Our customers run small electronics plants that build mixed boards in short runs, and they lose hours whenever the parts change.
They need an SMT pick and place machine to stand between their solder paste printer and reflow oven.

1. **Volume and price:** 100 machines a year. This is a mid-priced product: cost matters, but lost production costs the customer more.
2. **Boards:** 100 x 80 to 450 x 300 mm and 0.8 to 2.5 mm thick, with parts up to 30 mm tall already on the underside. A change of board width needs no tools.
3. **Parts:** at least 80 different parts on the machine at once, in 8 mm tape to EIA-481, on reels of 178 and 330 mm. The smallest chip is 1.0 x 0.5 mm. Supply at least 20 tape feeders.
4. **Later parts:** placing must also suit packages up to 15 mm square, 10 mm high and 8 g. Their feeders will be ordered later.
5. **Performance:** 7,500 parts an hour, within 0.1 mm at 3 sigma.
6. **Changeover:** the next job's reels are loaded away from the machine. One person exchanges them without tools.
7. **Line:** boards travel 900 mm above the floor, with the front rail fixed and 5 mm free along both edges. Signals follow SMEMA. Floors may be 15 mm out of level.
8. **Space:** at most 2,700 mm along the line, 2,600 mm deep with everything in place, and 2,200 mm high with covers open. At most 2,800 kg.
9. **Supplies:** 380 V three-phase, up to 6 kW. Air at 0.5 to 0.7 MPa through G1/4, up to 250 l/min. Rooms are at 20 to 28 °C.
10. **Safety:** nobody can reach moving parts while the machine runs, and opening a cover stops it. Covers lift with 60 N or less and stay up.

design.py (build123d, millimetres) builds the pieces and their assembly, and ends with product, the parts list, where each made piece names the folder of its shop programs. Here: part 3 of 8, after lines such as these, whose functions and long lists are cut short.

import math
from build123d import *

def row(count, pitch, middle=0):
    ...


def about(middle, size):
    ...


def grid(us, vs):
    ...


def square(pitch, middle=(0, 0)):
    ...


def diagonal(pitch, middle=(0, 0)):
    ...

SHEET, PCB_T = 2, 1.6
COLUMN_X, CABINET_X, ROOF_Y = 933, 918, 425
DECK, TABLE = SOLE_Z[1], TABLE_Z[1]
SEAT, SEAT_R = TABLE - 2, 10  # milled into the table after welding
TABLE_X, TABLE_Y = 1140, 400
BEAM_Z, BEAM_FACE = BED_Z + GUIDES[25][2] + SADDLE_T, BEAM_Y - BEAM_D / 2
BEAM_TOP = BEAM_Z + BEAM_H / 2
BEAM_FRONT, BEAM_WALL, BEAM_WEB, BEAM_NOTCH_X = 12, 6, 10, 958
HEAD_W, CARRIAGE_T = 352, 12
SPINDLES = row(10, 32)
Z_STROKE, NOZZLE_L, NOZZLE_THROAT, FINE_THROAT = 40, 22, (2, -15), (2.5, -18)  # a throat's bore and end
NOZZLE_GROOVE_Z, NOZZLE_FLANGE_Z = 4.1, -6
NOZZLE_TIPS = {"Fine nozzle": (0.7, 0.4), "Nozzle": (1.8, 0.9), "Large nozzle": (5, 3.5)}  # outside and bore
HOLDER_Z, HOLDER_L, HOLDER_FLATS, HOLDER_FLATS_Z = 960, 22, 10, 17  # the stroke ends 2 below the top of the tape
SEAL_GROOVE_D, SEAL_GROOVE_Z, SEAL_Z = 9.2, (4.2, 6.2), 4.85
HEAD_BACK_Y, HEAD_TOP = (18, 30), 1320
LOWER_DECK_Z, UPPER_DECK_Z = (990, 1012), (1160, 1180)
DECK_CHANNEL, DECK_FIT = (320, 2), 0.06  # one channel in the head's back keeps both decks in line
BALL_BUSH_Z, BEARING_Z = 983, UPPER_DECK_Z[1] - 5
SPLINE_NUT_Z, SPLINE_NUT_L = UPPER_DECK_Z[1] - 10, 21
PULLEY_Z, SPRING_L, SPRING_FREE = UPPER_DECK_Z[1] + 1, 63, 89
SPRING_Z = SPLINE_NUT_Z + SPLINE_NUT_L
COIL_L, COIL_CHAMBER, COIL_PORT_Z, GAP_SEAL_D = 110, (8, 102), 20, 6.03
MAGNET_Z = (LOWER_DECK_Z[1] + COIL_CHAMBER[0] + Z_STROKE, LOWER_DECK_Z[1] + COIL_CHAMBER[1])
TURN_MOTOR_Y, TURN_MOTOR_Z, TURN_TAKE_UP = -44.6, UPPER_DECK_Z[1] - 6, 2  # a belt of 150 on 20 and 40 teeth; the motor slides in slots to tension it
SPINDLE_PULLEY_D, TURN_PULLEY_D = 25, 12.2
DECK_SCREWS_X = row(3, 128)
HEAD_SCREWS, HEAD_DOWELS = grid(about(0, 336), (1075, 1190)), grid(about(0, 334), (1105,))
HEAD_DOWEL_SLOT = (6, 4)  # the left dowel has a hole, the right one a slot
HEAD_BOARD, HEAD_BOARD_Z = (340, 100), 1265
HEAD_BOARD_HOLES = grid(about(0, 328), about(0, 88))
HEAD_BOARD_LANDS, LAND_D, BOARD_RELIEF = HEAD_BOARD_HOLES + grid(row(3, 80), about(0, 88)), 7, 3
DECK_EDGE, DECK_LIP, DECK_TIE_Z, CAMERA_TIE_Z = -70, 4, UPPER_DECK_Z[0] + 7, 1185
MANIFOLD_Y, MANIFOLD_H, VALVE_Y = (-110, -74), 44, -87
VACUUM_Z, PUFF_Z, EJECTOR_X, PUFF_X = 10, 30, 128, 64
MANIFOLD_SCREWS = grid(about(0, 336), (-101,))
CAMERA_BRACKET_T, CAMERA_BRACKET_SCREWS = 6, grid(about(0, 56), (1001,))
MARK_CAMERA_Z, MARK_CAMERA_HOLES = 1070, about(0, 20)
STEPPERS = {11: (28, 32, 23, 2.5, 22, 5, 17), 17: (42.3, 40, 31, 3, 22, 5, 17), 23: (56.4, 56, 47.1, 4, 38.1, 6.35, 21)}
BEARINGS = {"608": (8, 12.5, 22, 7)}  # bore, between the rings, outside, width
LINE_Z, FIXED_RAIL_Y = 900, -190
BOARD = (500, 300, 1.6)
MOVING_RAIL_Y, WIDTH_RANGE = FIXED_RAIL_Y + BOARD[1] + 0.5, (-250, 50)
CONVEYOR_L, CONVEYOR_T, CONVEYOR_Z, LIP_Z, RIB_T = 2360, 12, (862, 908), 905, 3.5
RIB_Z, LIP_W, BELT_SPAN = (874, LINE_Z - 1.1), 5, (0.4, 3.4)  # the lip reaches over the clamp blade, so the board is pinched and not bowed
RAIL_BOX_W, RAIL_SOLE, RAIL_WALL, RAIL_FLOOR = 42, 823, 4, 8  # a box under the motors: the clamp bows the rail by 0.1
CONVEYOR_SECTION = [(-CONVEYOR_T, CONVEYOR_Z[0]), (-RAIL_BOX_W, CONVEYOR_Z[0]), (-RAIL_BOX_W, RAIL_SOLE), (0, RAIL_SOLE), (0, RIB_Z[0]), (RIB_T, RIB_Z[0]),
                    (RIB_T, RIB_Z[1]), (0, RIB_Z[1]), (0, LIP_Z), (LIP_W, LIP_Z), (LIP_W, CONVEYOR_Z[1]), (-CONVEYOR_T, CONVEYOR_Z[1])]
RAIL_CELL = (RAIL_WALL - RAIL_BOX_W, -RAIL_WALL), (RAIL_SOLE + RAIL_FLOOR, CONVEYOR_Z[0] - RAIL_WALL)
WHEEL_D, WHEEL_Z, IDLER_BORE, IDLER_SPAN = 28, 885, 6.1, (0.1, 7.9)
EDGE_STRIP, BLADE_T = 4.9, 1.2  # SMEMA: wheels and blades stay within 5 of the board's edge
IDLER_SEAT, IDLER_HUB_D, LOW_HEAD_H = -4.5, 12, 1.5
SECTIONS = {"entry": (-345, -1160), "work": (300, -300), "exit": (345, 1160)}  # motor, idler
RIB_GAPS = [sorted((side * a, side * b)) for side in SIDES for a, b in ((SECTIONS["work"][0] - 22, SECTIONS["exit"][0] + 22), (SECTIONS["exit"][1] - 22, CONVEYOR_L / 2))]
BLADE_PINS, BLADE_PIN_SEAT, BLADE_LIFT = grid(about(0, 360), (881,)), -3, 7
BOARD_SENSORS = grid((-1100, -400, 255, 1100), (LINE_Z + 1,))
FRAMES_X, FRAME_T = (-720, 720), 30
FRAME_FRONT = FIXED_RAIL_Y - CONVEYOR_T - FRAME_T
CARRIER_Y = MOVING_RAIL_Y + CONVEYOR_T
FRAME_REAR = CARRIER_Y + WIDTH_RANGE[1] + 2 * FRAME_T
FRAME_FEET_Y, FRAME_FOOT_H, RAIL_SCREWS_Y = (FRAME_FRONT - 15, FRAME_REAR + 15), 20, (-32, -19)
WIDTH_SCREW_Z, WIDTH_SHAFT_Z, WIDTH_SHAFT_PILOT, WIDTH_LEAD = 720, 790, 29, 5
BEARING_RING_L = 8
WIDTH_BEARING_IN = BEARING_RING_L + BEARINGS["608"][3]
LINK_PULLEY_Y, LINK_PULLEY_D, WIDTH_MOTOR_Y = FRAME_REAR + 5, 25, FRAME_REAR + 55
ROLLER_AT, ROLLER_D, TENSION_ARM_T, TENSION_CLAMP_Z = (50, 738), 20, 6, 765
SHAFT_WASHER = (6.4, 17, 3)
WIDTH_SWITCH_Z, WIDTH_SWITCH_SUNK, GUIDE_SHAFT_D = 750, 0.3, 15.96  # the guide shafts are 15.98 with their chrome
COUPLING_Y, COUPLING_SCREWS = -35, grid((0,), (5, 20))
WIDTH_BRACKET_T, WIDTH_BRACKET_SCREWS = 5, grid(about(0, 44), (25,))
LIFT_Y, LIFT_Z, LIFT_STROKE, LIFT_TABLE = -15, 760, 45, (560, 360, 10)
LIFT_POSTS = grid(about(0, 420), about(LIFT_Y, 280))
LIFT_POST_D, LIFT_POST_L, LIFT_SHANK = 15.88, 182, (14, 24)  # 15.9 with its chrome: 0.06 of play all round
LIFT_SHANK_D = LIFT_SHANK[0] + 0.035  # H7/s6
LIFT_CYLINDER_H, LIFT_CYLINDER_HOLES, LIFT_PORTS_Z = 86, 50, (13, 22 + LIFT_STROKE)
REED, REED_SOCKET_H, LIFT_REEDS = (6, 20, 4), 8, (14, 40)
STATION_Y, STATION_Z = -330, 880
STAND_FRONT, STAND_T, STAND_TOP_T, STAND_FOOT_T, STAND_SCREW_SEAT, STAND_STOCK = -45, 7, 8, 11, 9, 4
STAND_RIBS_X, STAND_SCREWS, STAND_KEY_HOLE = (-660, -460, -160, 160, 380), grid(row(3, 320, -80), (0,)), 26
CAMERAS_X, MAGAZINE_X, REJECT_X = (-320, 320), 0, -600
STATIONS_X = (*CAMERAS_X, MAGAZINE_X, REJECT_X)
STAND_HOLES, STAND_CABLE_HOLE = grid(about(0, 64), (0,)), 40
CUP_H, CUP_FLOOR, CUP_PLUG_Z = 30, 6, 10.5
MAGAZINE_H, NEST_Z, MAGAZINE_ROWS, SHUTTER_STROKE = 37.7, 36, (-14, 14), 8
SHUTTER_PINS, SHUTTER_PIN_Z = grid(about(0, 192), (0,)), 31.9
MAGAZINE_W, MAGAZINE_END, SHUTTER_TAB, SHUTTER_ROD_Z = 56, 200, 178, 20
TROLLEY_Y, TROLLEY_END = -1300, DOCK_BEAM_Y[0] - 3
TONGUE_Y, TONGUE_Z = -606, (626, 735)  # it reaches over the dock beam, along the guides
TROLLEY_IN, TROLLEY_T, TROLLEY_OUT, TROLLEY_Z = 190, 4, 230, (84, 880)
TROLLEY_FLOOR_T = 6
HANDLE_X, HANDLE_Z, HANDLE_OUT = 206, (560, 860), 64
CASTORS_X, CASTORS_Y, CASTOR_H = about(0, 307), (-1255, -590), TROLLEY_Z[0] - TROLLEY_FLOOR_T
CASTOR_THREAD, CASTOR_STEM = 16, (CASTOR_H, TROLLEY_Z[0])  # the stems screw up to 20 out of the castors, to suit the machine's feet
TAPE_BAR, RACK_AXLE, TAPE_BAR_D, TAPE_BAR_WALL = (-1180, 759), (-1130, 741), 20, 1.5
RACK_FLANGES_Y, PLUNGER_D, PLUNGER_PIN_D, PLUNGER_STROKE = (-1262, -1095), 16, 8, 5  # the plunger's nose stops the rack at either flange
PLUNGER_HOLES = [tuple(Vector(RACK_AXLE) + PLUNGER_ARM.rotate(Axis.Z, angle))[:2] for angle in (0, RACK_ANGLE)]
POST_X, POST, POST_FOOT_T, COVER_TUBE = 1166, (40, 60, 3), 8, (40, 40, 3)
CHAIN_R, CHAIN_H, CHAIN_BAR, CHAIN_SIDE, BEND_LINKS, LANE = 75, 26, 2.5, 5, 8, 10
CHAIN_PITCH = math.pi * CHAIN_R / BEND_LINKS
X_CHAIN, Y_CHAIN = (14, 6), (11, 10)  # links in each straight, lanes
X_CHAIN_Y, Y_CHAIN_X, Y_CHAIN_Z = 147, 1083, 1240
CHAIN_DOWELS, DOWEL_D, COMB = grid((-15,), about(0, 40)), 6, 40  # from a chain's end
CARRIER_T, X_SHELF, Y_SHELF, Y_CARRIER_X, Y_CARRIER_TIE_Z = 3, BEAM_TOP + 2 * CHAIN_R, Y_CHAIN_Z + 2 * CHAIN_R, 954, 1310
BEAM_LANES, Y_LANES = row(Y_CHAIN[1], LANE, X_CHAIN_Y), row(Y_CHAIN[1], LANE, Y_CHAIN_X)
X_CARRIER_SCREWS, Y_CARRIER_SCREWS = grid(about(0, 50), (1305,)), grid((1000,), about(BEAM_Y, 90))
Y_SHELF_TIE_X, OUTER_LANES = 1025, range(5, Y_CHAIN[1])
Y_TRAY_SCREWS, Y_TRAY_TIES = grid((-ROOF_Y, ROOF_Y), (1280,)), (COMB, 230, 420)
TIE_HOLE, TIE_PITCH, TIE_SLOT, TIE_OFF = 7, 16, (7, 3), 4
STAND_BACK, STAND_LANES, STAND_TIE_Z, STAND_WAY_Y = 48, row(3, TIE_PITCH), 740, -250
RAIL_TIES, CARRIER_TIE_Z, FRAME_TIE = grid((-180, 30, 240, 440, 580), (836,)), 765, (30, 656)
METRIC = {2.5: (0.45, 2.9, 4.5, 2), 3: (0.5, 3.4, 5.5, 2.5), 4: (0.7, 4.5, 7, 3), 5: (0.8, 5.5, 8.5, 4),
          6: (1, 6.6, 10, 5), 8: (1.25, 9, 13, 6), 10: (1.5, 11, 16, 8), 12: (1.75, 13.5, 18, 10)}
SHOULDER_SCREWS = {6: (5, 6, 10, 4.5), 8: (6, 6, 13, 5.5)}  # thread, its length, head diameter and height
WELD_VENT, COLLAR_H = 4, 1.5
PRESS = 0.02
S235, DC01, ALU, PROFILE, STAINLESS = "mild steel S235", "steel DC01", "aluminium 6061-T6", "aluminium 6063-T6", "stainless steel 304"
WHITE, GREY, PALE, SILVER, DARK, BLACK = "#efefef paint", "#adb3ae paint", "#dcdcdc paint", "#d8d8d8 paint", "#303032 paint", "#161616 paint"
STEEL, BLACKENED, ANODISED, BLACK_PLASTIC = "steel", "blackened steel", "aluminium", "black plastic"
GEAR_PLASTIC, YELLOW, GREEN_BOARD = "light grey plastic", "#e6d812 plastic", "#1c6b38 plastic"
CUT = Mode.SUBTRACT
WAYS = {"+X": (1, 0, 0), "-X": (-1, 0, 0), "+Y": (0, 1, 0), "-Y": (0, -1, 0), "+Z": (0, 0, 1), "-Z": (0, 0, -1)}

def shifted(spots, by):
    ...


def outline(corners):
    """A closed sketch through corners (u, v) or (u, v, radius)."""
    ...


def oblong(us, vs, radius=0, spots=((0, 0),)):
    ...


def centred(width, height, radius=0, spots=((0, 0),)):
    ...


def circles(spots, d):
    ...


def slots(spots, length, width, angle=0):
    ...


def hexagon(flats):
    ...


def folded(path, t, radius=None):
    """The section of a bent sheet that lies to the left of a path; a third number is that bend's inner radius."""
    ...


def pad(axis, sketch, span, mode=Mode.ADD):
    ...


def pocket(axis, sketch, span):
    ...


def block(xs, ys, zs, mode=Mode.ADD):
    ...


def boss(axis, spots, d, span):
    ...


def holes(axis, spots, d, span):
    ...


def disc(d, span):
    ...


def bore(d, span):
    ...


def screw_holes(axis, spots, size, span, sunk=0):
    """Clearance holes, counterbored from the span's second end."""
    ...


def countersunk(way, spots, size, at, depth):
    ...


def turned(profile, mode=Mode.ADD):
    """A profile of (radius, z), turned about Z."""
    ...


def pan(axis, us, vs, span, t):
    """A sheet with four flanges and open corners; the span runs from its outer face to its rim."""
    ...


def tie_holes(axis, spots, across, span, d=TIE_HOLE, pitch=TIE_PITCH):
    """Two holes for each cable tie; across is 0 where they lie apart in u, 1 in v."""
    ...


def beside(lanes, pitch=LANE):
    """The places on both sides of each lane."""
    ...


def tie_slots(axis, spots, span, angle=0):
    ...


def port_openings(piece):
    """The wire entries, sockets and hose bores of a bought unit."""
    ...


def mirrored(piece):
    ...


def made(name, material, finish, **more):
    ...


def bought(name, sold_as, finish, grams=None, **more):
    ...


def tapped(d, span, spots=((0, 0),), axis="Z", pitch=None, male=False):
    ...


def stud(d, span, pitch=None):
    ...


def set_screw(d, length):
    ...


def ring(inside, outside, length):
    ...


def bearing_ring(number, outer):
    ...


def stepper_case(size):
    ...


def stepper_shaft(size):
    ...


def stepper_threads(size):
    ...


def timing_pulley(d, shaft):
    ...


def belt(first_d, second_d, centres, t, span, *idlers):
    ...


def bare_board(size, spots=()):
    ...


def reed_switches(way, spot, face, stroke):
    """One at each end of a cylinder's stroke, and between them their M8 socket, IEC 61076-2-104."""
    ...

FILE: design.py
@made("Y chain carrier", DC01, DARK)
def make_y_chain_carrier():
    """The cables climb its web and turn on its shelf, into the chain's moving end."""
    web, edge, span = Y_CARRIER_X, Y_LANES[-1] + 12, (Y_SHELF - CARRIER_T, Y_SHELF)
    with BuildPart() as part:
        pad("Y", folded([(web + 60, Y_SHELF), (web + 35, Y_SHELF), (web, Y_SHELF - 35), (web, BEAM_TOP), (web + 58, BEAM_TOP)], CARRIER_T), (BEAM_FACE, 208))
        pad("Z", outline([(web + 60, -30, 5), (edge, -30, 5), (edge, 150, 20), (edge - 58, 208, 20), (web + 60, 208)]), span)
        screw_holes("Z", Y_CARRIER_SCREWS, 5, (BEAM_TOP, BEAM_TOP + CARRIER_T))
        holes("Z", [(Y_CHAIN_X + v, u) for u, v in CHAIN_DOWELS], DOWEL_D + 0.1, span)
        tie_slots("Z", grid(beside(Y_LANES), (COMB,)), span, 90)
        tie_slots("Z", grid((Y_SHELF_TIE_X,), beside(BEAM_LANES[lane] for lane in OUTER_LANES)), span)
        tie_slots("X", grid(beside(BEAM_LANES), (Y_CARRIER_TIE_Z,)), (web, web + CARRIER_T), 90)
    return part.part


@made("Y chain tray", DC01, DARK)
def make_y_chain_tray():
    face, span = POST_X - POST[0] / 2, (Y_CHAIN_Z - SHEET, Y_CHAIN_Z)
    low, inner = span[0], 2 * Y_CHAIN_X - face
    with BuildPart() as part:
        pad("Y", folded([(inner, low + 22), (inner, low), (face, low), (face, low + 54)], SHEET), (-610, ROOF_Y + 15))
        screw_holes("X", Y_TRAY_SCREWS, 5, (face - SHEET, face))
        holes("Z", [(Y_CHAIN_X + v, u) for u, v in CHAIN_DOWELS], DOWEL_D + 0.1, span)
        tie_slots("Z", grid(beside(Y_LANES), Y_TRAY_TIES), span, 90)
    return part.part


def snap_dowel(t):
    """Slit, with a barb behind a wall of that thickness."""
    r, behind = DOWEL_D / 2, -t - 0.05
    with BuildPart() as part:
        turned([(0, behind - 3), (r - 0.7, behind - 3), (r + 0.5, behind), (r, behind), (r, 0), (0, 0)])
        pocket("Z", centred(1.5, 2 * DOWEL_D), (behind - 3, 0))
    return part.part


def energy_chain(links, lanes, floor_t):
    """It lies on z = 0 with both ends on x = 0. Every other link has separators; the end brackets' dowels snap in behind floor and shelf."""
    straight, inside, low = links * CHAIN_PITCH, lanes * LANE / 2 + 1, CHAIN_H / 2
    along = row(links, CHAIN_PITCH, -straight / 2)
    bend = [Pos(-straight, low + CHAIN_R) * Rot(0, 0, -angle) * Pos(0, -CHAIN_R) for angle in row(BEND_LINKS, 180 / BEND_LINKS, 90)]
    places = [Pos(x, low) for x in along[::-1]] + bend + [Pos(x, low + 2 * CHAIN_R) for x in along]
    with BuildSketch() as plates:
        with Locations(places):
            RectangleRounded(CHAIN_PITCH + 3, CHAIN_H, 9)
            Circle(4, mode=CUT)
    with BuildSketch() as bars:
        with Locations(places):
            with GridLocations(0, CHAIN_H - CHAIN_BAR, 1, 2):
                Rectangle(13, CHAIN_BAR)
    with BuildSketch() as separators:
        with Locations(places[::2]):
            Rectangle(8, CHAIN_H - 2 * CHAIN_BAR)
    with BuildPart() as part:
        pad("Y", bars.sketch, (-inside, inside))
        extrude([Plane.XZ.offset(y) * face for y in (inside, -inside - CHAIN_SIDE) for face in plates.faces()], CHAIN_SIDE, dir=WAYS["-Y"])
        extrude([Plane.XZ.offset(y - 0.5) * face for y in row(lanes // 2 - 1, 2 * LANE) for face in separators.faces()], 1, dir=WAYS["-Y"])
        add([Pos(*spot, z) * snap_dowel(t) for spot in CHAIN_DOWELS for z, t in ((0, floor_t), (2 * CHAIN_R, CARRIER_T))])
    return part.part


@bought("X chain", "energy chain 62 x 21, R75, 36 links, end brackets with snap-in dowels", BLACK_PLASTIC, 620, material="PA6")
def make_x_chain():
    return energy_chain(*X_CHAIN, BEAM_WALL)


@bought("Y chain", "energy chain 102 x 21, R75, 30 links, end brackets with snap-in dowels", BLACK_PLASTIC, 660, material="PA6")
def make_y_chain():
    return energy_chain(*Y_CHAIN, SHEET)


# ---------------------------------------------------------------- Head
@made("Head back", ALU, ANODISED)
def make_head_back():
    with BuildPart() as part:
        pad("Y", oblong(about(0, HEAD_W), (LOWER_DECK_Z[0], HEAD_TOP), 4), HEAD_BACK_Y)
        pocket("Y", centred(310, 76, 10, [(0, HEAD_BOARD_Z)]), HEAD_BACK_Y)
        pocket("Y", centred(130, 85, 10, grid(about(0, 160), (1073,))), HEAD_BACK_Y)
        relief = centred(HEAD_W, HEAD_BOARD[1] + 30) - circles(HEAD_BOARD_LANDS, LAND_D)  # the board lies on lands
        pocket("Y", Pos(0, HEAD_BOARD_Z) * relief, (HEAD_BACK_Y[0], HEAD_BACK_Y[0] + BOARD_RELIEF))
        block(about(0, DECK_CHANNEL[0]), (HEAD_BACK_Y[0], HEAD_BACK_Y[0] + DECK_CHANNEL[1]), (LOWER_DECK_Z[0], HEAD_BOARD_Z - HEAD_BOARD[1] / 2 - 15), CUT)
        screw_holes("Y", grid(DECK_SCREWS_X, (sum(LOWER_DECK_Z) / 2, sum(UPPER_DECK_Z) / 2)), 5, HEAD_BACK_Y, 6)
        screw_holes("Y", HEAD_SCREWS, 6, HEAD_BACK_Y)
        holes("Y", HEAD_DOWELS[:1], 4, HEAD_BACK_Y)
        pocket("Y", slots(HEAD_DOWELS[1:], *HEAD_DOWEL_SLOT), HEAD_BACK_Y)
        holes("Y", shifted(HEAD_BOARD_HOLES, (0, HEAD_BOARD_Z)), 3, HEAD_BACK_Y)
    return part.part


def deck_outline(front):
    """Its rear is a tongue for the channel in the head's back."""
    back, tongue = HEAD_BACK_Y[0], (DECK_CHANNEL[0] - DECK_FIT) / 2
    half = [(HEAD_W / 2, front), (HEAD_W / 2, back - 10), (tongue, back - 10, 9), (tongue, back + DECK_CHANNEL[1])]
    return outline(half + [(-x, *rest) for x, *rest in reversed(half)])


@made("Lower deck", ALU, ANODISED)
def make_lower_deck():
    axes, top, back = grid(SPINDLES, (0,)), LOWER_DECK_Z[1], HEAD_BACK_Y[0] + DECK_CHANNEL[1]
    with BuildPart() as part:
        pad("Z", deck_outline(MANIFOLD_Y[0]), LOWER_DECK_Z)
        pocket("Z", centred(145, 56, 10, grid(about(0, 165), (-52,))), LOWER_DECK_Z)
        holes("Z", axes, 12, LOWER_DECK_Z)
        holes("Z", axes, 24, (top - 10, top))  # M24 x 1 for the voice coils
        holes("Z", MANIFOLD_SCREWS, 5, LOWER_DECK_Z)
        holes("Y", grid(DECK_SCREWS_X, (sum(LOWER_DECK_Z) / 2,)), 5, (back - 16, back))
        holes("Y", CAMERA_BRACKET_SCREWS, 5, (MANIFOLD_Y[0], MANIFOLD_Y[0] + 13))
    return part.part


@made("Upper deck", ALU, ANODISED)
def make_upper_deck():
    axes, top, back, lip = grid(SPINDLES, (0,)), UPPER_DECK_Z[1], HEAD_BACK_Y[0] + DECK_CHANNEL[1], (DECK_EDGE, DECK_EDGE + DECK_LIP)
    motors = grid(SPINDLES, (TURN_MOTOR_Y,))
    with BuildPart() as part:
        pad("Z", deck_outline(-HEAD_BACK_Y[0]), UPPER_DECK_Z)
        block(about(0, HEAD_W), (DECK_EDGE, -HEAD_BACK_Y[0]), (TURN_MOTOR_Z, top))
        block(about(0, HEAD_W), lip, UPPER_DECK_Z)
        tie_holes("Y", grid(SPINDLES + [EJECTOR_X], (DECK_TIE_Z,)), 0, lip, 3.5, 8)
        holes("Z", axes, 20, UPPER_DECK_Z)  # M20 x 1 for the ball splines
        holes("Z", axes, 22, (BEARING_Z, top))
        for spots, width in ((motors, 22.2), ([hole for motor in motors for hole in diagonal(STEPPERS[11][2], motor)], METRIC[2.5][1])):  # NEMA 11
            pocket("Z", slots(spots, width + TURN_TAKE_UP, width, 90), UPPER_DECK_Z)
        holes("Y", grid(DECK_SCREWS_X, (sum(UPPER_DECK_Z) / 2,)), 5, (back - 16, back))
    return part.part


BALL_SPLINE = "rotary ball spline 6 x 140, M5 ends, grooved for 90, with screw-in support bearing and 2GT pulley of 40 teeth"
SPLINE_L, SPLINE_PLAIN = SPRING_Z + SPRING_L - MAGNET_Z[1], COIL_L - COIL_CHAMBER[1] + Z_STROKE + 2
SPLINE_TRACKS = grid((-3, 3), (0,))


@bought("Spline bearing", BALL_SPLINE, STEEL, 28, threads=stud(20, (-2, -12), 1))
def make_spline_bearing():
    with BuildPart() as part:
        disc(21.99, (0, 5))
        disc(18, (-15, 0))
        disc(20, (-12, -2))
        pad("Z", hexagon(14), (-21, -15))
        bore(8, (-21, 5))
        bore(12.1, (SPLINE_NUT_Z - BEARING_Z - 0.5, 5))
        bore(16.04, (-4.02, 3.02))
    return part.part


@bought("Spline nut", BALL_SPLINE, STEEL, 25)
def make_spline_nut():
    race = BEARING_Z - SPLINE_NUT_Z
    with BuildPart() as part:
        disc(12, (0, SPLINE_NUT_L))
        disc(16, (race - 4, race + 3))
        with Locations((0, 0, PULLEY_Z - SPLINE_NUT_Z)):
            add(timing_pulley(SPINDLE_PULLEY_D, 12))
        bore(6.06, (0, SPLINE_NUT_L))
        boss("Z", SPLINE_TRACKS, 0.84, (0, SPLINE_NUT_L))
    return part.part


@bought("Spline shaft", BALL_SPLINE, STEEL, 32, threads=stud(5, (0, -6)) + stud(5, (SPLINE_L, SPLINE_L + 6)))
def make_spline_shaft():
    """It is round where it runs in the voice coil's upper seal."""
    with BuildPart() as part:
        disc(6, (0, SPLINE_L))
        holes("Z", SPLINE_TRACKS, 0.9, (SPLINE_PLAIN, SPLINE_L))
        disc(5, (-6, SPLINE_L + 6))
    return part.part


VOICE_COIL = "voice coil linear motor 30 x 110, stroke 40, 12 N, 24 V 12 W, wound for 12 N/A and 6 ohm, with hollow rod, ball bush, floating gap seals and swivelling air joint"
ROD_END, MAGNET_L = HOLDER_Z + HOLDER_L - MAGNET_Z[0], MAGNET_Z[1] - MAGNET_Z[0]


@bought("Voice coil case", VOICE_COIL, BLACKENED, 300, threads=stud(24, (0, -7), 1))
def make_voice_coil_case():
    """The hexagon on top screws its core in; the housing swivels on the core, and is held with its port to the front until the core clamps it on the deck.
    The nose with the ball bush centres it. Each seal, 8 long, leaks 0.2 l/min: 4 of the ejector's 60 for the whole head."""
    nose = BALL_BUSH_Z - LOWER_DECK_Z[1]
    with BuildPart() as part:
        disc(30, (0, COIL_L - 5))
        pad("Z", hexagon(17), (COIL_L - 5, COIL_L))
        disc(24, (-7, 0))
        disc(11.99, (nose, -7))
        bore(GAP_SEAL_D, (nose, COIL_L))
        bore(17, COIL_CHAMBER)
        bore(10, (COIL_CHAMBER[0] - 5, COIL_CHAMBER[0]))
        block((-1, 1), (-9.5, 0), (COIL_CHAMBER[0] - 5, COIL_PORT_Z), CUT)  # lets the air past the lowered magnet
        holes("Y", [(0, COIL_PORT_Z)], 5, (-15, 0))
    return part.part


@bought("Voice coil magnet", VOICE_COIL, "nickel", 85, threads=stud(5, (ROD_END, ROD_END - 6)) + tapped(5, (MAGNET_L, MAGNET_L - 8)))
def make_voice_coil_magnet():
    with BuildPart() as part:
        disc(16, (0, MAGNET_L))
        disc(6, (ROD_END, 0))
        disc(5, (ROD_END - 6, ROD_END))
        bore(5, (MAGNET_L - 8, MAGNET_L))
        bore(2.5, (ROD_END - 6, 0))
        holes("Y", [(0, -2)], 2, (-3, 3))
    return part.part


TURN_MOTOR = "stepper motor NEMA 11 with encoder and 2GT pulley of 20 teeth, 0.06 N m, 24 V 5 W"


@bought("Turn motor case", TURN_MOTOR, BLACKENED, 95, threads=stepper_threads(11))
def make_turn_motor_case():
    return stepper_case(11)


@bought("Turn motor shaft", TURN_MOTOR, STEEL, 15)
def make_turn_motor_shaft():
    with BuildPart() as part:
        add(stepper_shaft(11))
        with Locations((0, 0, PULLEY_Z - TURN_MOTOR_Z)):
            add(timing_pulley(TURN_PULLEY_D, STEPPERS[11][5]))
    return part.part


@bought("Turn belt", "timing belt 2GT 150 x 6", "black rubber", 2, material="rubber")
def make_turn_belt():
    return belt(SPINDLE_PULLEY_D, TURN_PULLEY_D, -TURN_MOTOR_Y, 0.8, (2, 8))


@made("Lifting spring", "spring steel", STEEL)
def make_lifting_spring():
    """Wire 0.6, 24 coils, free length 89: 2.4 N hold the nozzle up when the power is off."""
    return ring(7.8, 9, SPRING_L)

@bought("Scale rod", "magnetic scale rod 6 x 60 with M5 collar", BLACKENED, 12, threads=tapped(5, (0, 7)))
def make_scale_rod():
    with BuildPart() as part:
        disc(12, (0, 9))
        disc(6, (9, 69))
        bore(5, (0, 7))
    return part.part


@made("Nozzle holder", "stainless steel 303", STEEL)
def make_nozzle_holder():
    """Its O-ring bears on the upper flank of the nozzle's groove, squeezed 16 %: it seals, and draws the nozzle onto its step."""
    with BuildPart() as part:
        turned([(0, 0), (5.5, 0), (6, 0.5), (6, HOLDER_L - 0.5), (5.5, HOLDER_L), (0, HOLDER_L)])
        bore(7.15, (0, 7.5))  # nozzle holder 7
        bore(SEAL_GROOVE_D, SEAL_GROOVE_Z)
        bore(3, (0, HOLDER_L))
        bore(5, (HOLDER_L - 9, HOLDER_L))
        pocket("Z", centred(14, 14) - centred(14, HOLDER_FLATS), (HOLDER_FLATS_Z, HOLDER_L))  # for a spanner
    return part.part


@bought("Nozzle seal", "ORING 6.5x1.5", "black rubber")
def make_nozzle_seal():
    with BuildPart() as part:
        Torus(4, 0.75)
    return part.part


def nozzle_body(tip, mouth, throat=NOZZLE_THROAT, shoulder=()):
    """Nozzle 7: shank 7 x 7, groove 5.5, step 10."""
    groove, flange = NOZZLE_GROOVE_Z, NOZZLE_FLANGE_Z
    with BuildPart() as part:
        turned([(0, -NOZZLE_L), (tip / 2, -NOZZLE_L), (tip / 2, 2 - NOZZLE_L), *shoulder, (3, flange - 2), (3, flange), (7.5, flange), (7.5, flange + 1.5), (5, flange + 1.5),
                (5, 0), (3.5, 0), (3.5, groove - 1.15), (2.75, groove - 0.4), (2.75, groove + 0.4), (3.5, groove + 1.15), (3.5, 6.3), (3.1, 7), (0, 7)])
        bore(throat[0], (throat[1], 7))
        bore(mouth, (-NOZZLE_L, throat[1]))
    return part.part


@made("Nozzle", "stainless steel 303", BLACKENED)
def make_nozzle():
    """For chips from 0805 up."""
    return nozzle_body(*NOZZLE_TIPS["Nozzle"])


@made("Fine nozzle", "stainless steel 303", BLACKENED)
def make_fine_nozzle():
    """For chips 0402 and 0603: a chip 0.5 wide covers its mouth."""
    d, end = FINE_THROAT
    with BuildPart() as part:
        add(nozzle_body(*NOZZLE_TIPS["Fine nozzle"], FINE_THROAT, [(1.9, end)]))
        with Locations((0, 0, end)):
            Cone(0, d / 2, d / 2 * math.tan(math.radians(20)), align=(Align.CENTER, Align.CENTER, Align.MAX), mode=CUT)  # the drill's point
    return part.part


@made("Large nozzle", "stainless steel 303", BLACKENED)
def make_large_nozzle():
    """It holds parts of up to 10 g with 0.8 N."""
    return nozzle_body(*NOZZLE_TIPS["Large nozzle"])


@made("Manifold", ALU, ANODISED)
def make_manifold():
    """A vacuum and a puff gallery cross ten valve cavities; between them each cavity has its outlet."""
    front, cavities = MANIFOLD_Y[0], grid(SPINDLES, (VALVE_Y,))
    galleries = grid((VALVE_Y,), (VACUUM_Z, PUFF_Z))
    with BuildPart() as part:
        block(about(0, HEAD_W), MANIFOLD_Y, (0, MANIFOLD_H))
        holes("Z", cavities, 10, (5, MANIFOLD_H))
        holes("Z", cavities, 12, (MANIFOLD_H - 9, MANIFOLD_H))
        holes("X", galleries, 5, (SPINDLES[0], HEAD_W / 2))
        holes("X", galleries, 6, (HEAD_W / 2 - 10, HEAD_W / 2))
        holes("Y", grid(SPINDLES, (COIL_PORT_Z,)), 5, (VALVE_Y, MANIFOLD_Y[1]))
        holes("Y", [(EJECTOR_X, VACUUM_Z), (PUFF_X, PUFF_Z)], 4.2, (front, VALVE_Y))
        holes("Y", [(EJECTOR_X, VACUUM_Z)], 10, (front, front + 10))
        holes("Y", [(PUFF_X, PUFF_Z)], 5, (front, front + 8))
        screw_holes("Z", MANIFOLD_SCREWS, 5, (0, MANIFOLD_H), 6)
    return part.part


@bought("Gallery plug", "ISO4026 M6x6", BLACKENED)
def make_gallery_plug():
    return set_screw(6, 6)


@bought("Vacuum valve", "3/2 cartridge solenoid valve with vacuum sensor and filter, 24 V 1 W", BLACK_PLASTIC, 30, threads=stud(12, (0, -7), 1))
def make_vacuum_valve():
    with BuildPart() as part:
        disc(7, (6 - MANIFOLD_H, 0))
        for land in about(COIL_PORT_Z - MANIFOLD_H, 10):
            disc(9.96, about(land, 2))
        disc(12, (-7, 0))
        pad("Z", hexagon(17), (0, 6))
        disc(16, (6, 40))
    return part.part


@bought("Ejector", "multi-stage vacuum ejector, -85 kPa, 60 l/min, with silencer and 3/2 solenoid blow-off valve 20 kPa, 24 V 1 W", GEAR_PLASTIC, 70, threads=stud(10, (0, -8), 1))
def make_ejector():
    """Its valve opens for the few milliseconds of a puff; at rest it vents the puff gallery, so an idle nozzle neither sucks nor blows."""
    with BuildPart() as part:
        disc(10, (-8, 0))
        pad("Z", hexagon(17), (0, 8))
        disc(19, (8, 60))
        disc(13, (60, 70))
        boss("Y", [(0, 45)], 13, (0, 14))
        boss("X", [(0, 45)], 9, (-14, 0))
        block((0, 24), about(0, 12), (16, 40))
        bore(4, (-8, 70))
        holes("Y", [(0, 45)], 5, (0, 14))
        holes("X", [(0, 45)], 2.5, (-14, 0))
    return part.part


@made("Camera bracket", ALU, ANODISED)
def make_camera_bracket():
    span = (MANIFOLD_Y[0] - CAMERA_BRACKET_T, MANIFOLD_Y[0])
    half = [(37, 992, 3), (37, 1012, 3), (17, 1040, 8), (17, MARK_CAMERA_Z + 10, 8), (11, CAMERA_TIE_Z + 8, 3)]
    with BuildPart() as part:
        pad("Y", outline(half + [(-x, z, r) for x, z, r in reversed(half)]), span)
        screw_holes("Y", CAMERA_BRACKET_SCREWS, 5, span)
        screw_holes("Y", grid(MARK_CAMERA_HOLES, (MARK_CAMERA_Z,)), 3, span)
        tie_holes("Y", [(0, CAMERA_TIE_Z)], 0, span, 4.5, LANE)
    return part.part


@bought("Mark camera", "camera 29 x 29 with lens and ring light, power over Ethernet 5 W", BLACKENED, 220, threads=tapped(3, (0, -6), grid(MARK_CAMERA_HOLES, (0,)), "Y"))
def make_mark_camera():
    axis = [(0, -14.5)]
    with BuildPart() as part:
        pad("Z", centred(29, 29, 2, axis), about(0, 42))
        boss("Z", axis, 27, (-83, -21))
        boss("Z", axis, 50, (-98, -83))
        holes("Z", axis, 22, (-98, -85))
        holes("Y", grid(MARK_CAMERA_HOLES, (0,)), 3, (-6, 0))
        port_openings("Mark camera")
    return part.part


@made("Head board", "FR4", GREEN_BOARD)
def make_head_board():
    return bare_board(HEAD_BOARD, HEAD_BOARD_HOLES)


# ---------------------------------------------------------------- Conveyor
@made("Conveyor rail", PROFILE, "#2e2e30 anodised")
def make_conveyor_rail():
    """A hollow extrusion with a rib that carries the belts, and a lip that the board is clamped against."""
    through, rib = (-CONVEYOR_T, RIB_T), (0, RIB_T)
    motors, idlers = (grid(places, (WHEEL_Z,)) for places in zip(*SECTIONS.values()))
    with BuildPart() as part:
        pad("X", outline(CONVEYOR_SECTION), about(0, CONVEYOR_L))
        pocket("X", oblong(*RAIL_CELL), about(0, CONVEYOR_L))
        for gap in RIB_GAPS:
            block(gap, rib, RIB_Z, CUT)
        holes("Y", motors, 22.1, through)  # NEMA 17
        screw_holes("Y", [hole for motor in motors for hole in diagonal(STEPPERS[17][2], motor)], 3, (-CONVEYOR_T, 0), 4)
        holes("Y", idlers + BLADE_PINS, 5, through)
        holes("Y", idlers, IDLER_HUB_D + 1, (IDLER_SEAT, 0))
        holes("Y", BLADE_PINS, 6.1, (BLADE_PIN_SEAT, RIB_T))
        screw_holes("Z", grid(FRAMES_X, RAIL_SCREWS_Y), 6, (RAIL_SOLE, RAIL_CELL[1][0]))
        holes("Z", grid(FRAMES_X, RAIL_SCREWS_Y), 11, (RAIL_CELL[1][1], CONVEYOR_Z[0]))
        holes("Y", BOARD_SENSORS, 4, through)
    return part.part


BELT_MOTOR = "stepper motor NEMA 17, 0.4 N m, 24 V 15 W"


@bought("Belt motor case", BELT_MOTOR, BLACKENED, 250, threads=stepper_threads(17))
def make_belt_motor_case():
    return stepper_case(17)


@bought("Belt motor shaft", BELT_MOTOR, STEEL, 34)
def make_belt_motor_shaft():
    return stepper_shaft(17)


@made("Belt pulley", ALU, ANODISED)
def make_belt_pulley():
    tread, flange = WHEEL_D / 2, WHEEL_D / 2 + 0.8
    with BuildPart() as part:
        turned([(0, -8), (6.5, -8), (7, -7.5), (7, 0.3), (tread, 0.3), (tread, RIB_T), (flange, RIB_T + 0.5), (flange, EDGE_STRIP), (0, EDGE_STRIP)])
        bore(STEPPERS[17][5] - PRESS, (-8, EDGE_STRIP))
    return part.part


@made("Belt idler", "acetal (POM)", "white plastic")
def make_belt_idler():
    """Its hub lies in the rail, and the head of its axle in its face."""
    (low, high), hub, tread, flange = (IDLER_SEAT + z for z in IDLER_SPAN), IDLER_HUB_D / 2, WHEEL_D / 2, WHEEL_D / 2 + 0.8
    with BuildPart() as part:
        turned([(0, low), (hub, low), (hub, 0.3), (tread, 0.3), (tread, RIB_T), (flange, RIB_T + 0.5), (flange, EDGE_STRIP), (0, EDGE_STRIP)])
        bore(IDLER_BORE, (low, high))
        bore(SHOULDER_SCREWS[6][2] + 1, (high, EDGE_STRIP))
    return part.part


def edge_belt(section):
    """Stretched 8 % on its fixed centres, it pulls 7.8 N; a board of 3 kg drags 5.9."""
    motor, idler = SECTIONS[section]
    return belt(WHEEL_D, WHEEL_D, abs(motor - idler), 1, BELT_SPAN)


@bought("Transfer belt", "antistatic elastic flat belt 3 x 1 x 1595, 7 N at 8 % stretch", "#1e7a4a rubber", 7, material="rubber")
def make_transfer_belt():
    return edge_belt("entry")


@bought("Work belt", "antistatic elastic flat belt 3 x 1 x 1195, 7 N at 8 % stretch", "#1e7a4a rubber", 5, material="rubber")
def make_work_belt():
    return edge_belt("work")


@made("Clamp blade", STAINLESS, STEEL)
def make_clamp_blade():
    top, foot = LIP_Z - BLADE_LIFT, LIFT_Z + LIFT_TABLE[2] + LIFT_STROKE - BLADE_LIFT
    half = [(228, 860, 5), (228, foot, 3), (275, foot, 3), (275, top, 3)]
    span = (EDGE_STRIP - BLADE_T, EDGE_STRIP)
    with BuildPart() as part:
        pad("Y", outline(half + [(-x, z, r) for x, z, r in reversed(half)]), span)
        pocket("Y", slots(shifted(BLADE_PINS, (0, -BLADE_LIFT / 2)), BLADE_LIFT + 6.1, 6.2, 90), span)
    return part.part


@bought("Board sensor", "reflex light barrier M4, 24 V", "nickel", 3, threads=stud(4, (0, -11.5)))
def make_board_sensor():
    with BuildPart() as part:
        disc(4, (-11.5, 14))
        pad("Z", hexagon(7), (0, 3))
    return part.part


@bought("Work board", "printed circuit board 500 x 300 x 1.6", GREEN_BOARD, 450, prop=True)
def make_work_board():
    return bare_board(BOARD[:2], grid(about(0, BOARD[0] - 16), about(0, BOARD[1] - 24)))


@made("Conveyor frame", ALU, "#3c3c3e anodised")
def make_conveyor_frame():
    """The step in its web stops the rear rail at the narrowest board."""
    front, rear, foot = (FRAME_FRONT, FRAME_FRONT + FRAME_T), (FRAME_REAR - FRAME_T, FRAME_REAR), SEAT + FRAME_FOOT_H
    screw, shaft, step = [(0, WIDTH_SCREW_Z)], [(0, WIDTH_SHAFT_Z)], (CARRIER_Y + WIDTH_RANGE[0], WIDTH_SCREW_Z - 15)
    with BuildPart() as part:
        pad("X", outline([(front[0] - 30, SEAT), (rear[1] + 30, SEAT), (rear[1] + 30, foot), (rear[1], foot, 7), (rear[1], WIDTH_SHAFT_Z + 25),
                          (rear[0], WIDTH_SHAFT_Z + 25), (rear[0], foot + 15, 10), (step[0], foot + 15, 10), step, (front[1], step[1], 7),
                          (front[1], RAIL_SOLE), (front[0], RAIL_SOLE), (front[0], foot, 7), (front[0] - 30, foot)]), about(0, FRAME_T))
        screw_holes("Z", grid((0,), FRAME_FEET_Y), 8, (SEAT, foot))
        holes("Z", [(0, FIXED_RAIL_Y + y) for y in RAIL_SCREWS_Y], 6, (RAIL_SOLE - 16, RAIL_SOLE))
        holes("Y", screw, 18, (front[0], rear[1]))
        for face, inward in ((front[0], 1), (rear[1], -1)):
            holes("Y", screw, BEARINGS["608"][2], (face, face + inward * WIDTH_BEARING_IN))
            holes("Y", screw, 24, (face, face + inward * BEARING_RING_L))  # M24 x 1
        holes("Y", [(0, TENSION_CLAMP_Z)], 6, (rear[1] - 16, rear[1]))
        holes("Y", [(0, WIDTH_SWITCH_Z)], 8, rear)
        holes("Y", shaft, 16, front)
        holes("Y", shaft, 12, rear)
        tie_holes("X", [FRAME_TIE], 1, about(0, FRAME_T))
    return part.part


@made("Rail carrier", ALU, "#3c3c3e anodised")
def make_rail_carrier():
    span = (0, FRAME_T)
    with BuildPart() as part:
        pad("Y", oblong(about(0, 40), (WIDTH_SCREW_Z - 22, RAIL_SOLE), 4), span)
        holes("Y", [(0, WIDTH_SCREW_Z)], 20, span)  # M20 x 1 for the ball nut
        holes("Y", [(0, WIDTH_SHAFT_Z)], 22, span)
        holes("Z", [(0, -y - CONVEYOR_T) for y in RAIL_SCREWS_Y], 6, (RAIL_SOLE - 16, RAIL_SOLE))
        tie_holes("X", [(FRAME_T / 2, CARRIER_TIE_Z)], 1, about(0, 40), pitch=12.5)
    return part.part


@bought("Guide bush", "oil-filled bronze flanged bush 16 x 22 x 35", "bronze", 60, material="sintered bronze")
def make_guide_bush():
    with BuildPart() as part:
        disc(28, (0, 5))
        disc(22 + PRESS, (-30, 0))
        bore(16.02, (-30, 5))
    return part.part


@made("Width shaft", "steel C45", "chrome")
def make_width_shaft():
    """A screw draws its shoulder against the frame's rear post."""
    r, pilot, shoulder = GUIDE_SHAFT_D / 2, 5.99, FRAME_REAR - FRAME_T - FRAME_FRONT
    end = shoulder + WIDTH_SHAFT_PILOT
    with BuildPart() as part:
        turned([(0, 0), (r - 1, 0), (r, 1), (r, shoulder), (pilot, shoulder), (pilot, end - 0.5), (pilot - 0.5, end), (0, end)])
        bore(6, (end - 20, end))
    return part.part


@bought("Shaft washer", "hardened clamping washer DIN 6340 6.4", BLACKENED, 5)
def make_shaft_washer():
    return ring(*SHAFT_WASHER)


BALL_SCREW = "ball screw 12 x 5 with nut"


@bought("Width screw", BALL_SCREW, STEEL, 410)
def make_width_screw():
    length = FRAME_REAR - FRAME_FRONT
    with BuildPart() as part:
        disc(8, (BEARING_RING_L, length + 31))
        disc(10, (WIDTH_BEARING_IN, length - WIDTH_BEARING_IN))
        disc(12, (WIDTH_BEARING_IN + 5, length - WIDTH_BEARING_IN - 5))
    return part.part


@bought("Width nut", BALL_SCREW, STEEL, 110, threads=stud(20, (0, -10), 1))
def make_width_nut():
    with BuildPart() as part:
        disc(26, (0, 32))
        disc(20, (-10, 0))
        bore(12.1, (-10, 32))
    return part.part


@bought("Width bearing outer", "BEARING 608", STEEL)
def make_width_bearing_outer():
    return bearing_ring("608", True)


@bought("Width bearing inner", "BEARING 608", STEEL)
def make_width_bearing_inner():
    return bearing_ring("608", False)


@bought("Bearing ring", "threaded bearing retaining ring M24 x 1 x 8 with locking patch", BLACKENED, 15, threads=stud(24, (3, BEARING_RING_L), 1))
def make_bearing_ring():
    """One at each end takes the ball screw's thrust from its bearing into the frame."""
    with BuildPart() as part:
        disc(21.8, (0, 3))
        disc(24, (3, BEARING_RING_L))
        pocket("Z", hexagon(14), (0, BEARING_RING_L))
        bore(18, (0, 2))
    return part.part


@bought("Link pulley", "timing pulley 2GT, 40 teeth, bore 8", ANODISED, 13)
def make_link_pulley():
    return timing_pulley(LINK_PULLEY_D, 8 - PRESS)


@bought("Link belt", "timing belt 2GT 2960 x 6", "black rubber", 24, material="rubber")
def make_link_belt():
    centres = FRAMES_X[1] - FRAMES_X[0]
    return belt(LINK_PULLEY_D, LINK_PULLEY_D, centres, 0.8, (2, 8), (centres - ROLLER_AT[0], ROLLER_AT[1] - WIDTH_SCREW_Z, -ROLLER_D))


@made("Tension arm", S235, BLACKENED)
def make_tension_arm():
    """It swings about the guide shaft's screw, and a second screw clamps it in the slot."""
    span, (x, z) = (0, TENSION_ARM_T), ROLLER_AT
    with BuildPart() as part:
        pad("Y", outline([(-15, WIDTH_SHAFT_Z + 12, 6), (15, WIDTH_SHAFT_Z + 12, 6), (x + 11, z + 6, 6), (x + 11, z - 11, 6), (x - 8, z - 11, 6),
                          (12, TENSION_CLAMP_Z - 12, 10), (-15, TENSION_CLAMP_Z - 12, 6)]), span)
        screw_holes("Y", [(0, WIDTH_SHAFT_Z)], 6, span)
        pocket("Y", slots([(0, TENSION_CLAMP_Z)], 16, 7), span)
        holes("Y", [ROLLER_AT], 5, span)
    return part.part


@made("Tension roller", "acetal (POM)", "white plastic")
def make_tension_roller():
    with BuildPart() as part:
        disc(ROLLER_D, IDLER_SPAN)
        chamfer(part.edges().sort_by(Axis.Z)[0], 0.5)
        bore(IDLER_BORE, IDLER_SPAN)
    return part.part


@bought("Width switch", "inductive proximity switch M8, flush, factor 1: range 2 on all metals, 24 V", "nickel", 12, threads=stud(8, (0, WIDTH_SWITCH_SUNK - FRAME_T), 1))
def make_width_switch():
    """It sees the aluminium carrier from 1.6 at least, which is 1.3 before the stop."""
    with BuildPart() as part:
        disc(8, (WIDTH_SWITCH_SUNK - FRAME_T, 16))
        pad("Z", hexagon(13), (0, 4))
    return part.part


@bought("Coupling", "beam coupling 20 x 25, bores 8 and 6.35", ANODISED, 18, threads=tapped(4, (10, 3), COUPLING_SCREWS, "Y"))
def make_coupling():
    with BuildPart() as part:
        add(ring(STEPPERS[23][5], 20, 25))
        bore(8, (0, 12))
        holes("Y", COUPLING_SCREWS, 4, (0, 10))
    return part.part


@bought("Coupling screw", "ISO4026 M4x6", BLACKENED)
def make_coupling_screw():
    return set_screw(4, 6)


WIDTH_MOTOR = "stepper motor NEMA 23 with encoder, 1.1 N m, 24 V 40 W"


@bought("Width motor case", WIDTH_MOTOR, BLACKENED, 620, threads=stepper_threads(23))
def make_width_motor_case():
    return stepper_case(23)


@bought("Width motor shaft", WIDTH_MOTOR, STEEL, 60)
def make_width_motor_shaft():
    return stepper_shaft(23)


@made("Width motor bracket", S235, DARK)
def make_width_motor_bracket():
    axis, t = (0, WIDTH_SCREW_Z - SEAT), WIDTH_BRACKET_T
    with BuildPart() as part:
        pad("X", folded([(-t, axis[1] + 34), (-t, 0), (45, 0)], t, 6), about(0, 70))
        holes("Y", [axis], 38.3, (-t, 0))  # NEMA 23
        screw_holes("Y", square(STEPPERS[23][2], axis), 4, (-t, 0))
        screw_holes("Z", WIDTH_BRACKET_SCREWS, 6, (0, t))
    return part.part


LIFT_CYLINDER = "compact air cylinder 50 x 45 with extended rod and reed switches"


@bought("Lift cylinder", LIFT_CYLINDER, ANODISED, 560)
def make_lift_cylinder():
    with BuildPart() as part:
        pad("Z", centred(64, 64, 5), (0, LIFT_CYLINDER_H))
        bore(50, (10, 25 + LIFT_STROKE))
        bore(20.1, (10, LIFT_CYLINDER_H))
        screw_holes("Z", square(LIFT_CYLINDER_HOLES), 6, (0, LIFT_CYLINDER_H), 8)
        holes("Y", grid((0,), LIFT_PORTS_Z), 5, (-32, 0))
        reed_switches("-Y", LIFT_REEDS, -32, LIFT_STROKE)
    return part.part


@bought("Lift piston", LIFT_CYLINDER, "chrome", 300, threads=tapped(8, (LIFT_Z - TABLE, LIFT_Z - TABLE - 16)))
def make_lift_piston():
    top = LIFT_Z - SEAT
    with BuildPart() as part:
        disc(49.9, (10, 25))
        disc(20, (25, top))
        bore(8, (top - 16, top))
    return part.part


@made("Lift table", S235, BLACKENED)
def make_lift_table():
    length, width, t = LIFT_TABLE
    with BuildPart() as part:
        pad("Z", centred(length, width, 8), (0, t))
        holes("Z", shifted(LIFT_POSTS, (0, -LIFT_Y)), 22, (0, t))
        countersunk("+Z", [(0, 0)], 8, t, t)
    return part.part


@made("Lift post", "steel C45", "chrome")
def make_lift_post():
    """Its shank is ground with it, and pressed into a reamed hole of the table."""
    r, shank, foot = LIFT_POST_D / 2, LIFT_SHANK_D / 2, -LIFT_SHANK[1]
    with BuildPart() as part:
        turned([(0, foot), (shank - 0.5, foot), (shank, foot + 2), (shank, -2), (6.5, -2), (6.5, 0), (r, 0), (r, LIFT_POST_L - 2), (7, LIFT_POST_L), (0, LIFT_POST_L)])
    return part.part


@bought("Support pin", "board support pin 90 on a pot magnet", "stainless steel", 35, material="steel")
def make_support_pin():
    top = LINE_Z - 40 - LIFT_Z - LIFT_TABLE[2]
    with BuildPart() as part:
        turned([(0, 0), (10, 0), (10, 10), (3, 14), (3, top - 8), (1, top), (0, top)])
    return part.part


# ---------------------------------------------------------------- Cameras, nozzle magazine and reject box
def stand_casting():
    """A back with top, foot and cross ribs, open to the front; top and foot have stock."""
    low, depth = SEAT - STATION_Z, STAND_BACK - STAND_FRONT
    ends = (STAND_RIBS_X[0] - STAND_T, STAND_RIBS_X[-1] + STAND_T)
    with BuildPart() as cells:
        for left, right in zip(STAND_RIBS_X, STAND_RIBS_X[1:]):
            cell = oblong((left + STAND_T / 2, right - STAND_T / 2), (STAND_TOP_T, -low - STAND_FOOT_T), 10)
            extrude(Pos(0, STAND_FRONT) * Rot(-90, 0, 0) * cell, depth - STAND_T, taper=1.5)
        fillet(cells.edges().group_by(Axis.Y)[-1], 4)
    with BuildPart() as part:
        extrude(Plane.XZ.offset(-STAND_BACK) * oblong(ends, (low - STAND_STOCK, STAND_STOCK)), depth, taper=1)
        add(cells.part, mode=CUT)
    return part.part


@made("Station stand", "cast iron", DARK)
def make_station_stand():
    """One ribbed casting carries both cameras, the nozzle magazine and the reject box. A sling goes through the cameras' bores."""
    low, top, cameras = SEAT - STATION_Z, (-2 * STAND_TOP_T, 0), grid(CAMERAS_X, (0,))
    foot = (low, low + 2 * STAND_FOOT_T)
    with BuildPart() as part:
        add(stand_casting())
        block(about(0, 2 * TABLE_X), about(0, 2 * TABLE_Y), (low, 0), Mode.INTERSECT)
        screw_holes("Z", STAND_SCREWS, 10, foot)
        holes("Z", STAND_SCREWS, STAND_KEY_HOLE, (low + STAND_SCREW_SEAT, 0))
        holes("Z", [hole for x in STATIONS_X for hole in shifted(STAND_HOLES, (x, 0))], 4, top)
        holes("Z", cameras, 42, top)
        holes("Z", cameras, STAND_CABLE_HOLE, foot)
        ties = [(x + edge, STAND_TIE_Z - STATION_Z) for x in (*CAMERAS_X, MAGAZINE_X) for edge in beside(STAND_LANES, TIE_PITCH)]
        holes("Y", ties, TIE_HOLE, (STAND_BACK - STAND_T, STAND_BACK))
    return part.part


@made("Light cup", ALU, "#1c1c1c anodised")
def make_light_cup():
    with BuildPart() as part:
        disc(86, (0, CUP_H))
        bore(79, (CUP_FLOOR, CUP_H))
        bore(82.2, (CUP_H - 2, CUP_H))
        bore(30, (0, CUP_FLOOR))  # M30 x 0.75 for the lens
        holes("Y", [(0, CUP_PLUG_Z)], 8, (-45, -30))  # for the light's plug
        screw_holes("Z", STAND_HOLES, 4, (0, CUP_FLOOR))
    return part.part


@made("Light board", "FR4", "white plastic")
def make_light_board():
    with BuildPart() as part:
        add(ring(32, 78, PCB_T))
        holes("Z", STAND_HOLES, 4.3, (0, PCB_T))
    return part.part


@bought("Cover glass", "coated glass disc 82 x 2", "clear", 26, material="glass")
def make_cover_glass():
    with BuildPart() as part:
        disc(82, (0, 2))
    return part.part


@bought("Part camera", "camera 29 x 29 with 16 mm lens, power over Ethernet 3 W", BLACKENED, 170, threads=stud(30, (0, 5), 0.75))
def make_part_camera():
    with BuildPart() as part:
        disc(30, (0, 5))
        disc(34, (-50, 0))
        pad("Z", centred(29, 29, 2), (-92, -50))
        bore(24, (0, 5))
        port_openings("Part camera")
    return part.part


@made("Nozzle magazine", ALU, "#3c3c3e anodised")
def make_nozzle_magazine():
    span, nests = (0, MAGAZINE_H), grid(SPINDLES, MAGAZINE_ROWS)
    with BuildPart() as part:
        pad("Z", oblong((-175, MAGAZINE_END), about(0, MAGAZINE_W), 3), span)
        holes("Z", nests, 8, span)
        holes("Z", nests, 15.3, (NEST_Z, MAGAZINE_H))
        pocket("Z", oblong((SHUTTER_TAB - 15, SHUTTER_TAB + 8), about(0, 34), 6), span)
        holes("X", [(0, SHUTTER_ROD_Z)], 10, (SHUTTER_TAB, MAGAZINE_END))
        screw_holes("Z", STAND_HOLES, 4, span, MAGAZINE_H - 15)
        holes("Z", SHUTTER_PINS, 5, (SHUTTER_PIN_Z - 10, MAGAZINE_H))
        holes("Z", SHUTTER_PINS, 6.1, (SHUTTER_PIN_Z, MAGAZINE_H))
        holes("Z", [(-171, 0), (MAGAZINE_END - 6, 18)], 2, (MAGAZINE_H - 1, MAGAZINE_H))  # reference marks
    return part.part


@made("Magazine shutter", STAINLESS, STEEL)
def make_magazine_shutter():
    top, nests = MAGAZINE_H + 2.1, grid(SPINDLES, MAGAZINE_ROWS)
    span = (top - 2, top)
    with BuildPart() as part:
        pad("Z", oblong((-158, SHUTTER_TAB - 12), about(0, 54), 3), span)
        pad("Y", folded([(SHUTTER_TAB, SHUTTER_ROD_Z - 7), (SHUTTER_TAB, top), (SHUTTER_TAB - 14, top)], 2), about(0, 18))
        pocket("Z", slots(shifted(nests, (SHUTTER_STROKE / 2, 0)), SHUTTER_STROKE + 10.6, 10.6), span)
        holes("Z", shifted(nests, (SHUTTER_STROKE, 0)), 15.6, span)
        pocket("Z", slots(shifted(SHUTTER_PINS, (SHUTTER_STROKE / 2, 0)), SHUTTER_STROKE + 6.1, 6.2), span)
        holes("X", [(0, SHUTTER_ROD_Z)], 3, (SHUTTER_TAB - 2, SHUTTER_TAB))
    return part.part


SHUTTER_CYLINDER, SHUTTER_SEAT = "pin air cylinder 10 x 8, spring return", SHUTTER_TAB - MAGAZINE_END


@bought("Shutter cylinder", SHUTTER_CYLINDER, "nickel", 25, threads=stud(10, (0, -12), 1))
def make_shutter_cylinder():
    with BuildPart() as part:
        disc(10, (-12, 0))
        disc(14, (0, 35))
        bore(4.1, (-12, 35))
        bore(10, (8, 14 + SHUTTER_STROKE))
    return part.part


@bought("Shutter piston", SHUTTER_CYLINDER, STEEL, 7, threads=stud(3, (SHUTTER_SEAT, SHUTTER_SEAT - 3)))
def make_shutter_piston():
    with BuildPart() as part:
        disc(3, (SHUTTER_SEAT - 3, SHUTTER_SEAT))
        disc(4, (SHUTTER_SEAT, 8 + SHUTTER_STROKE))
        disc(9.9, (8 + SHUTTER_STROKE, 14 + SHUTTER_STROKE))
    return part.part


@made("Reject box", STAINLESS, BLACKENED)
def make_reject_box():
    with BuildPart() as part:
        pan("Z", about(0, 120), about(0, 80), (0, 35), 1)
        screw_holes("Z", STAND_HOLES, 4, (0, 1))
    return part.part


# ---------------------------------------------------------------- Trolley
@made("Trolley right side", S235, PALE)
def make_trolley_right_side():
    (low, high), web, start = TROLLEY_Z, (TROLLEY_IN, TROLLEY_IN + TROLLEY_T), TROLLEY_Y + 20
    with BuildPart() as part:
        pad("Z", folded([(TROLLEY_IN, start), (TROLLEY_IN, TROLLEY_Y), (TROLLEY_OUT, TROLLEY_Y)], TROLLEY_T), TROLLEY_Z)
        fillet(part.edges().filter_by(Axis.Y).group_by(Axis.X)[-1], 10)
        pad("X", outline([(start, low), (-560, low), (-560, 200, 20), (TROLLEY_END, 300, 20), (TROLLEY_END, TONGUE_Z[0], 4), (TONGUE_Y, TONGUE_Z[0], 5), (TONGUE_Y, TONGUE_Z[1], 15),
                          (-865, TONGUE_Z[1], 60), (-1070, high, 60), (start, high)]), web)
        pocket("X", oblong((-1050, -800), (430, 600), 40), web)
        holes("X", [RACK_AXLE], WELD_VENT, web)
        holes("X", PLUNGER_HOLES[:1], PLUNGER_D, web)  # M16 x 1.5
        holes("Y", grid((HANDLE_X,), HANDLE_Z), WELD_VENT, (TROLLEY_Y, TROLLEY_Y + TROLLEY_T))  # under the handle's ends
    return part.part


@made("Trolley left side", S235, PALE)
def make_trolley_left_side():
    return mirrored(make_trolley_right_side())


@made("Trolley floor", S235, "#58585a paint")
def make_trolley_floor():
    span, half = (CASTOR_H, TROLLEY_Z[0]), TROLLEY_IN + TROLLEY_T
    with BuildPart() as part:
        pad("X", folded([(-570, CASTOR_H), (-540, CASTOR_H), (-540, 104)], TROLLEY_FLOOR_T, 8), about(0, 374))
        fillet(part.edges().filter_by(Axis.Y).group_by(Axis.Z)[-1], 8)
        block((-half, half), (TROLLEY_Y, -560), span)
        holes("Z", grid(CASTORS_X, CASTORS_Y), CASTOR_THREAD, span)
    return part.part
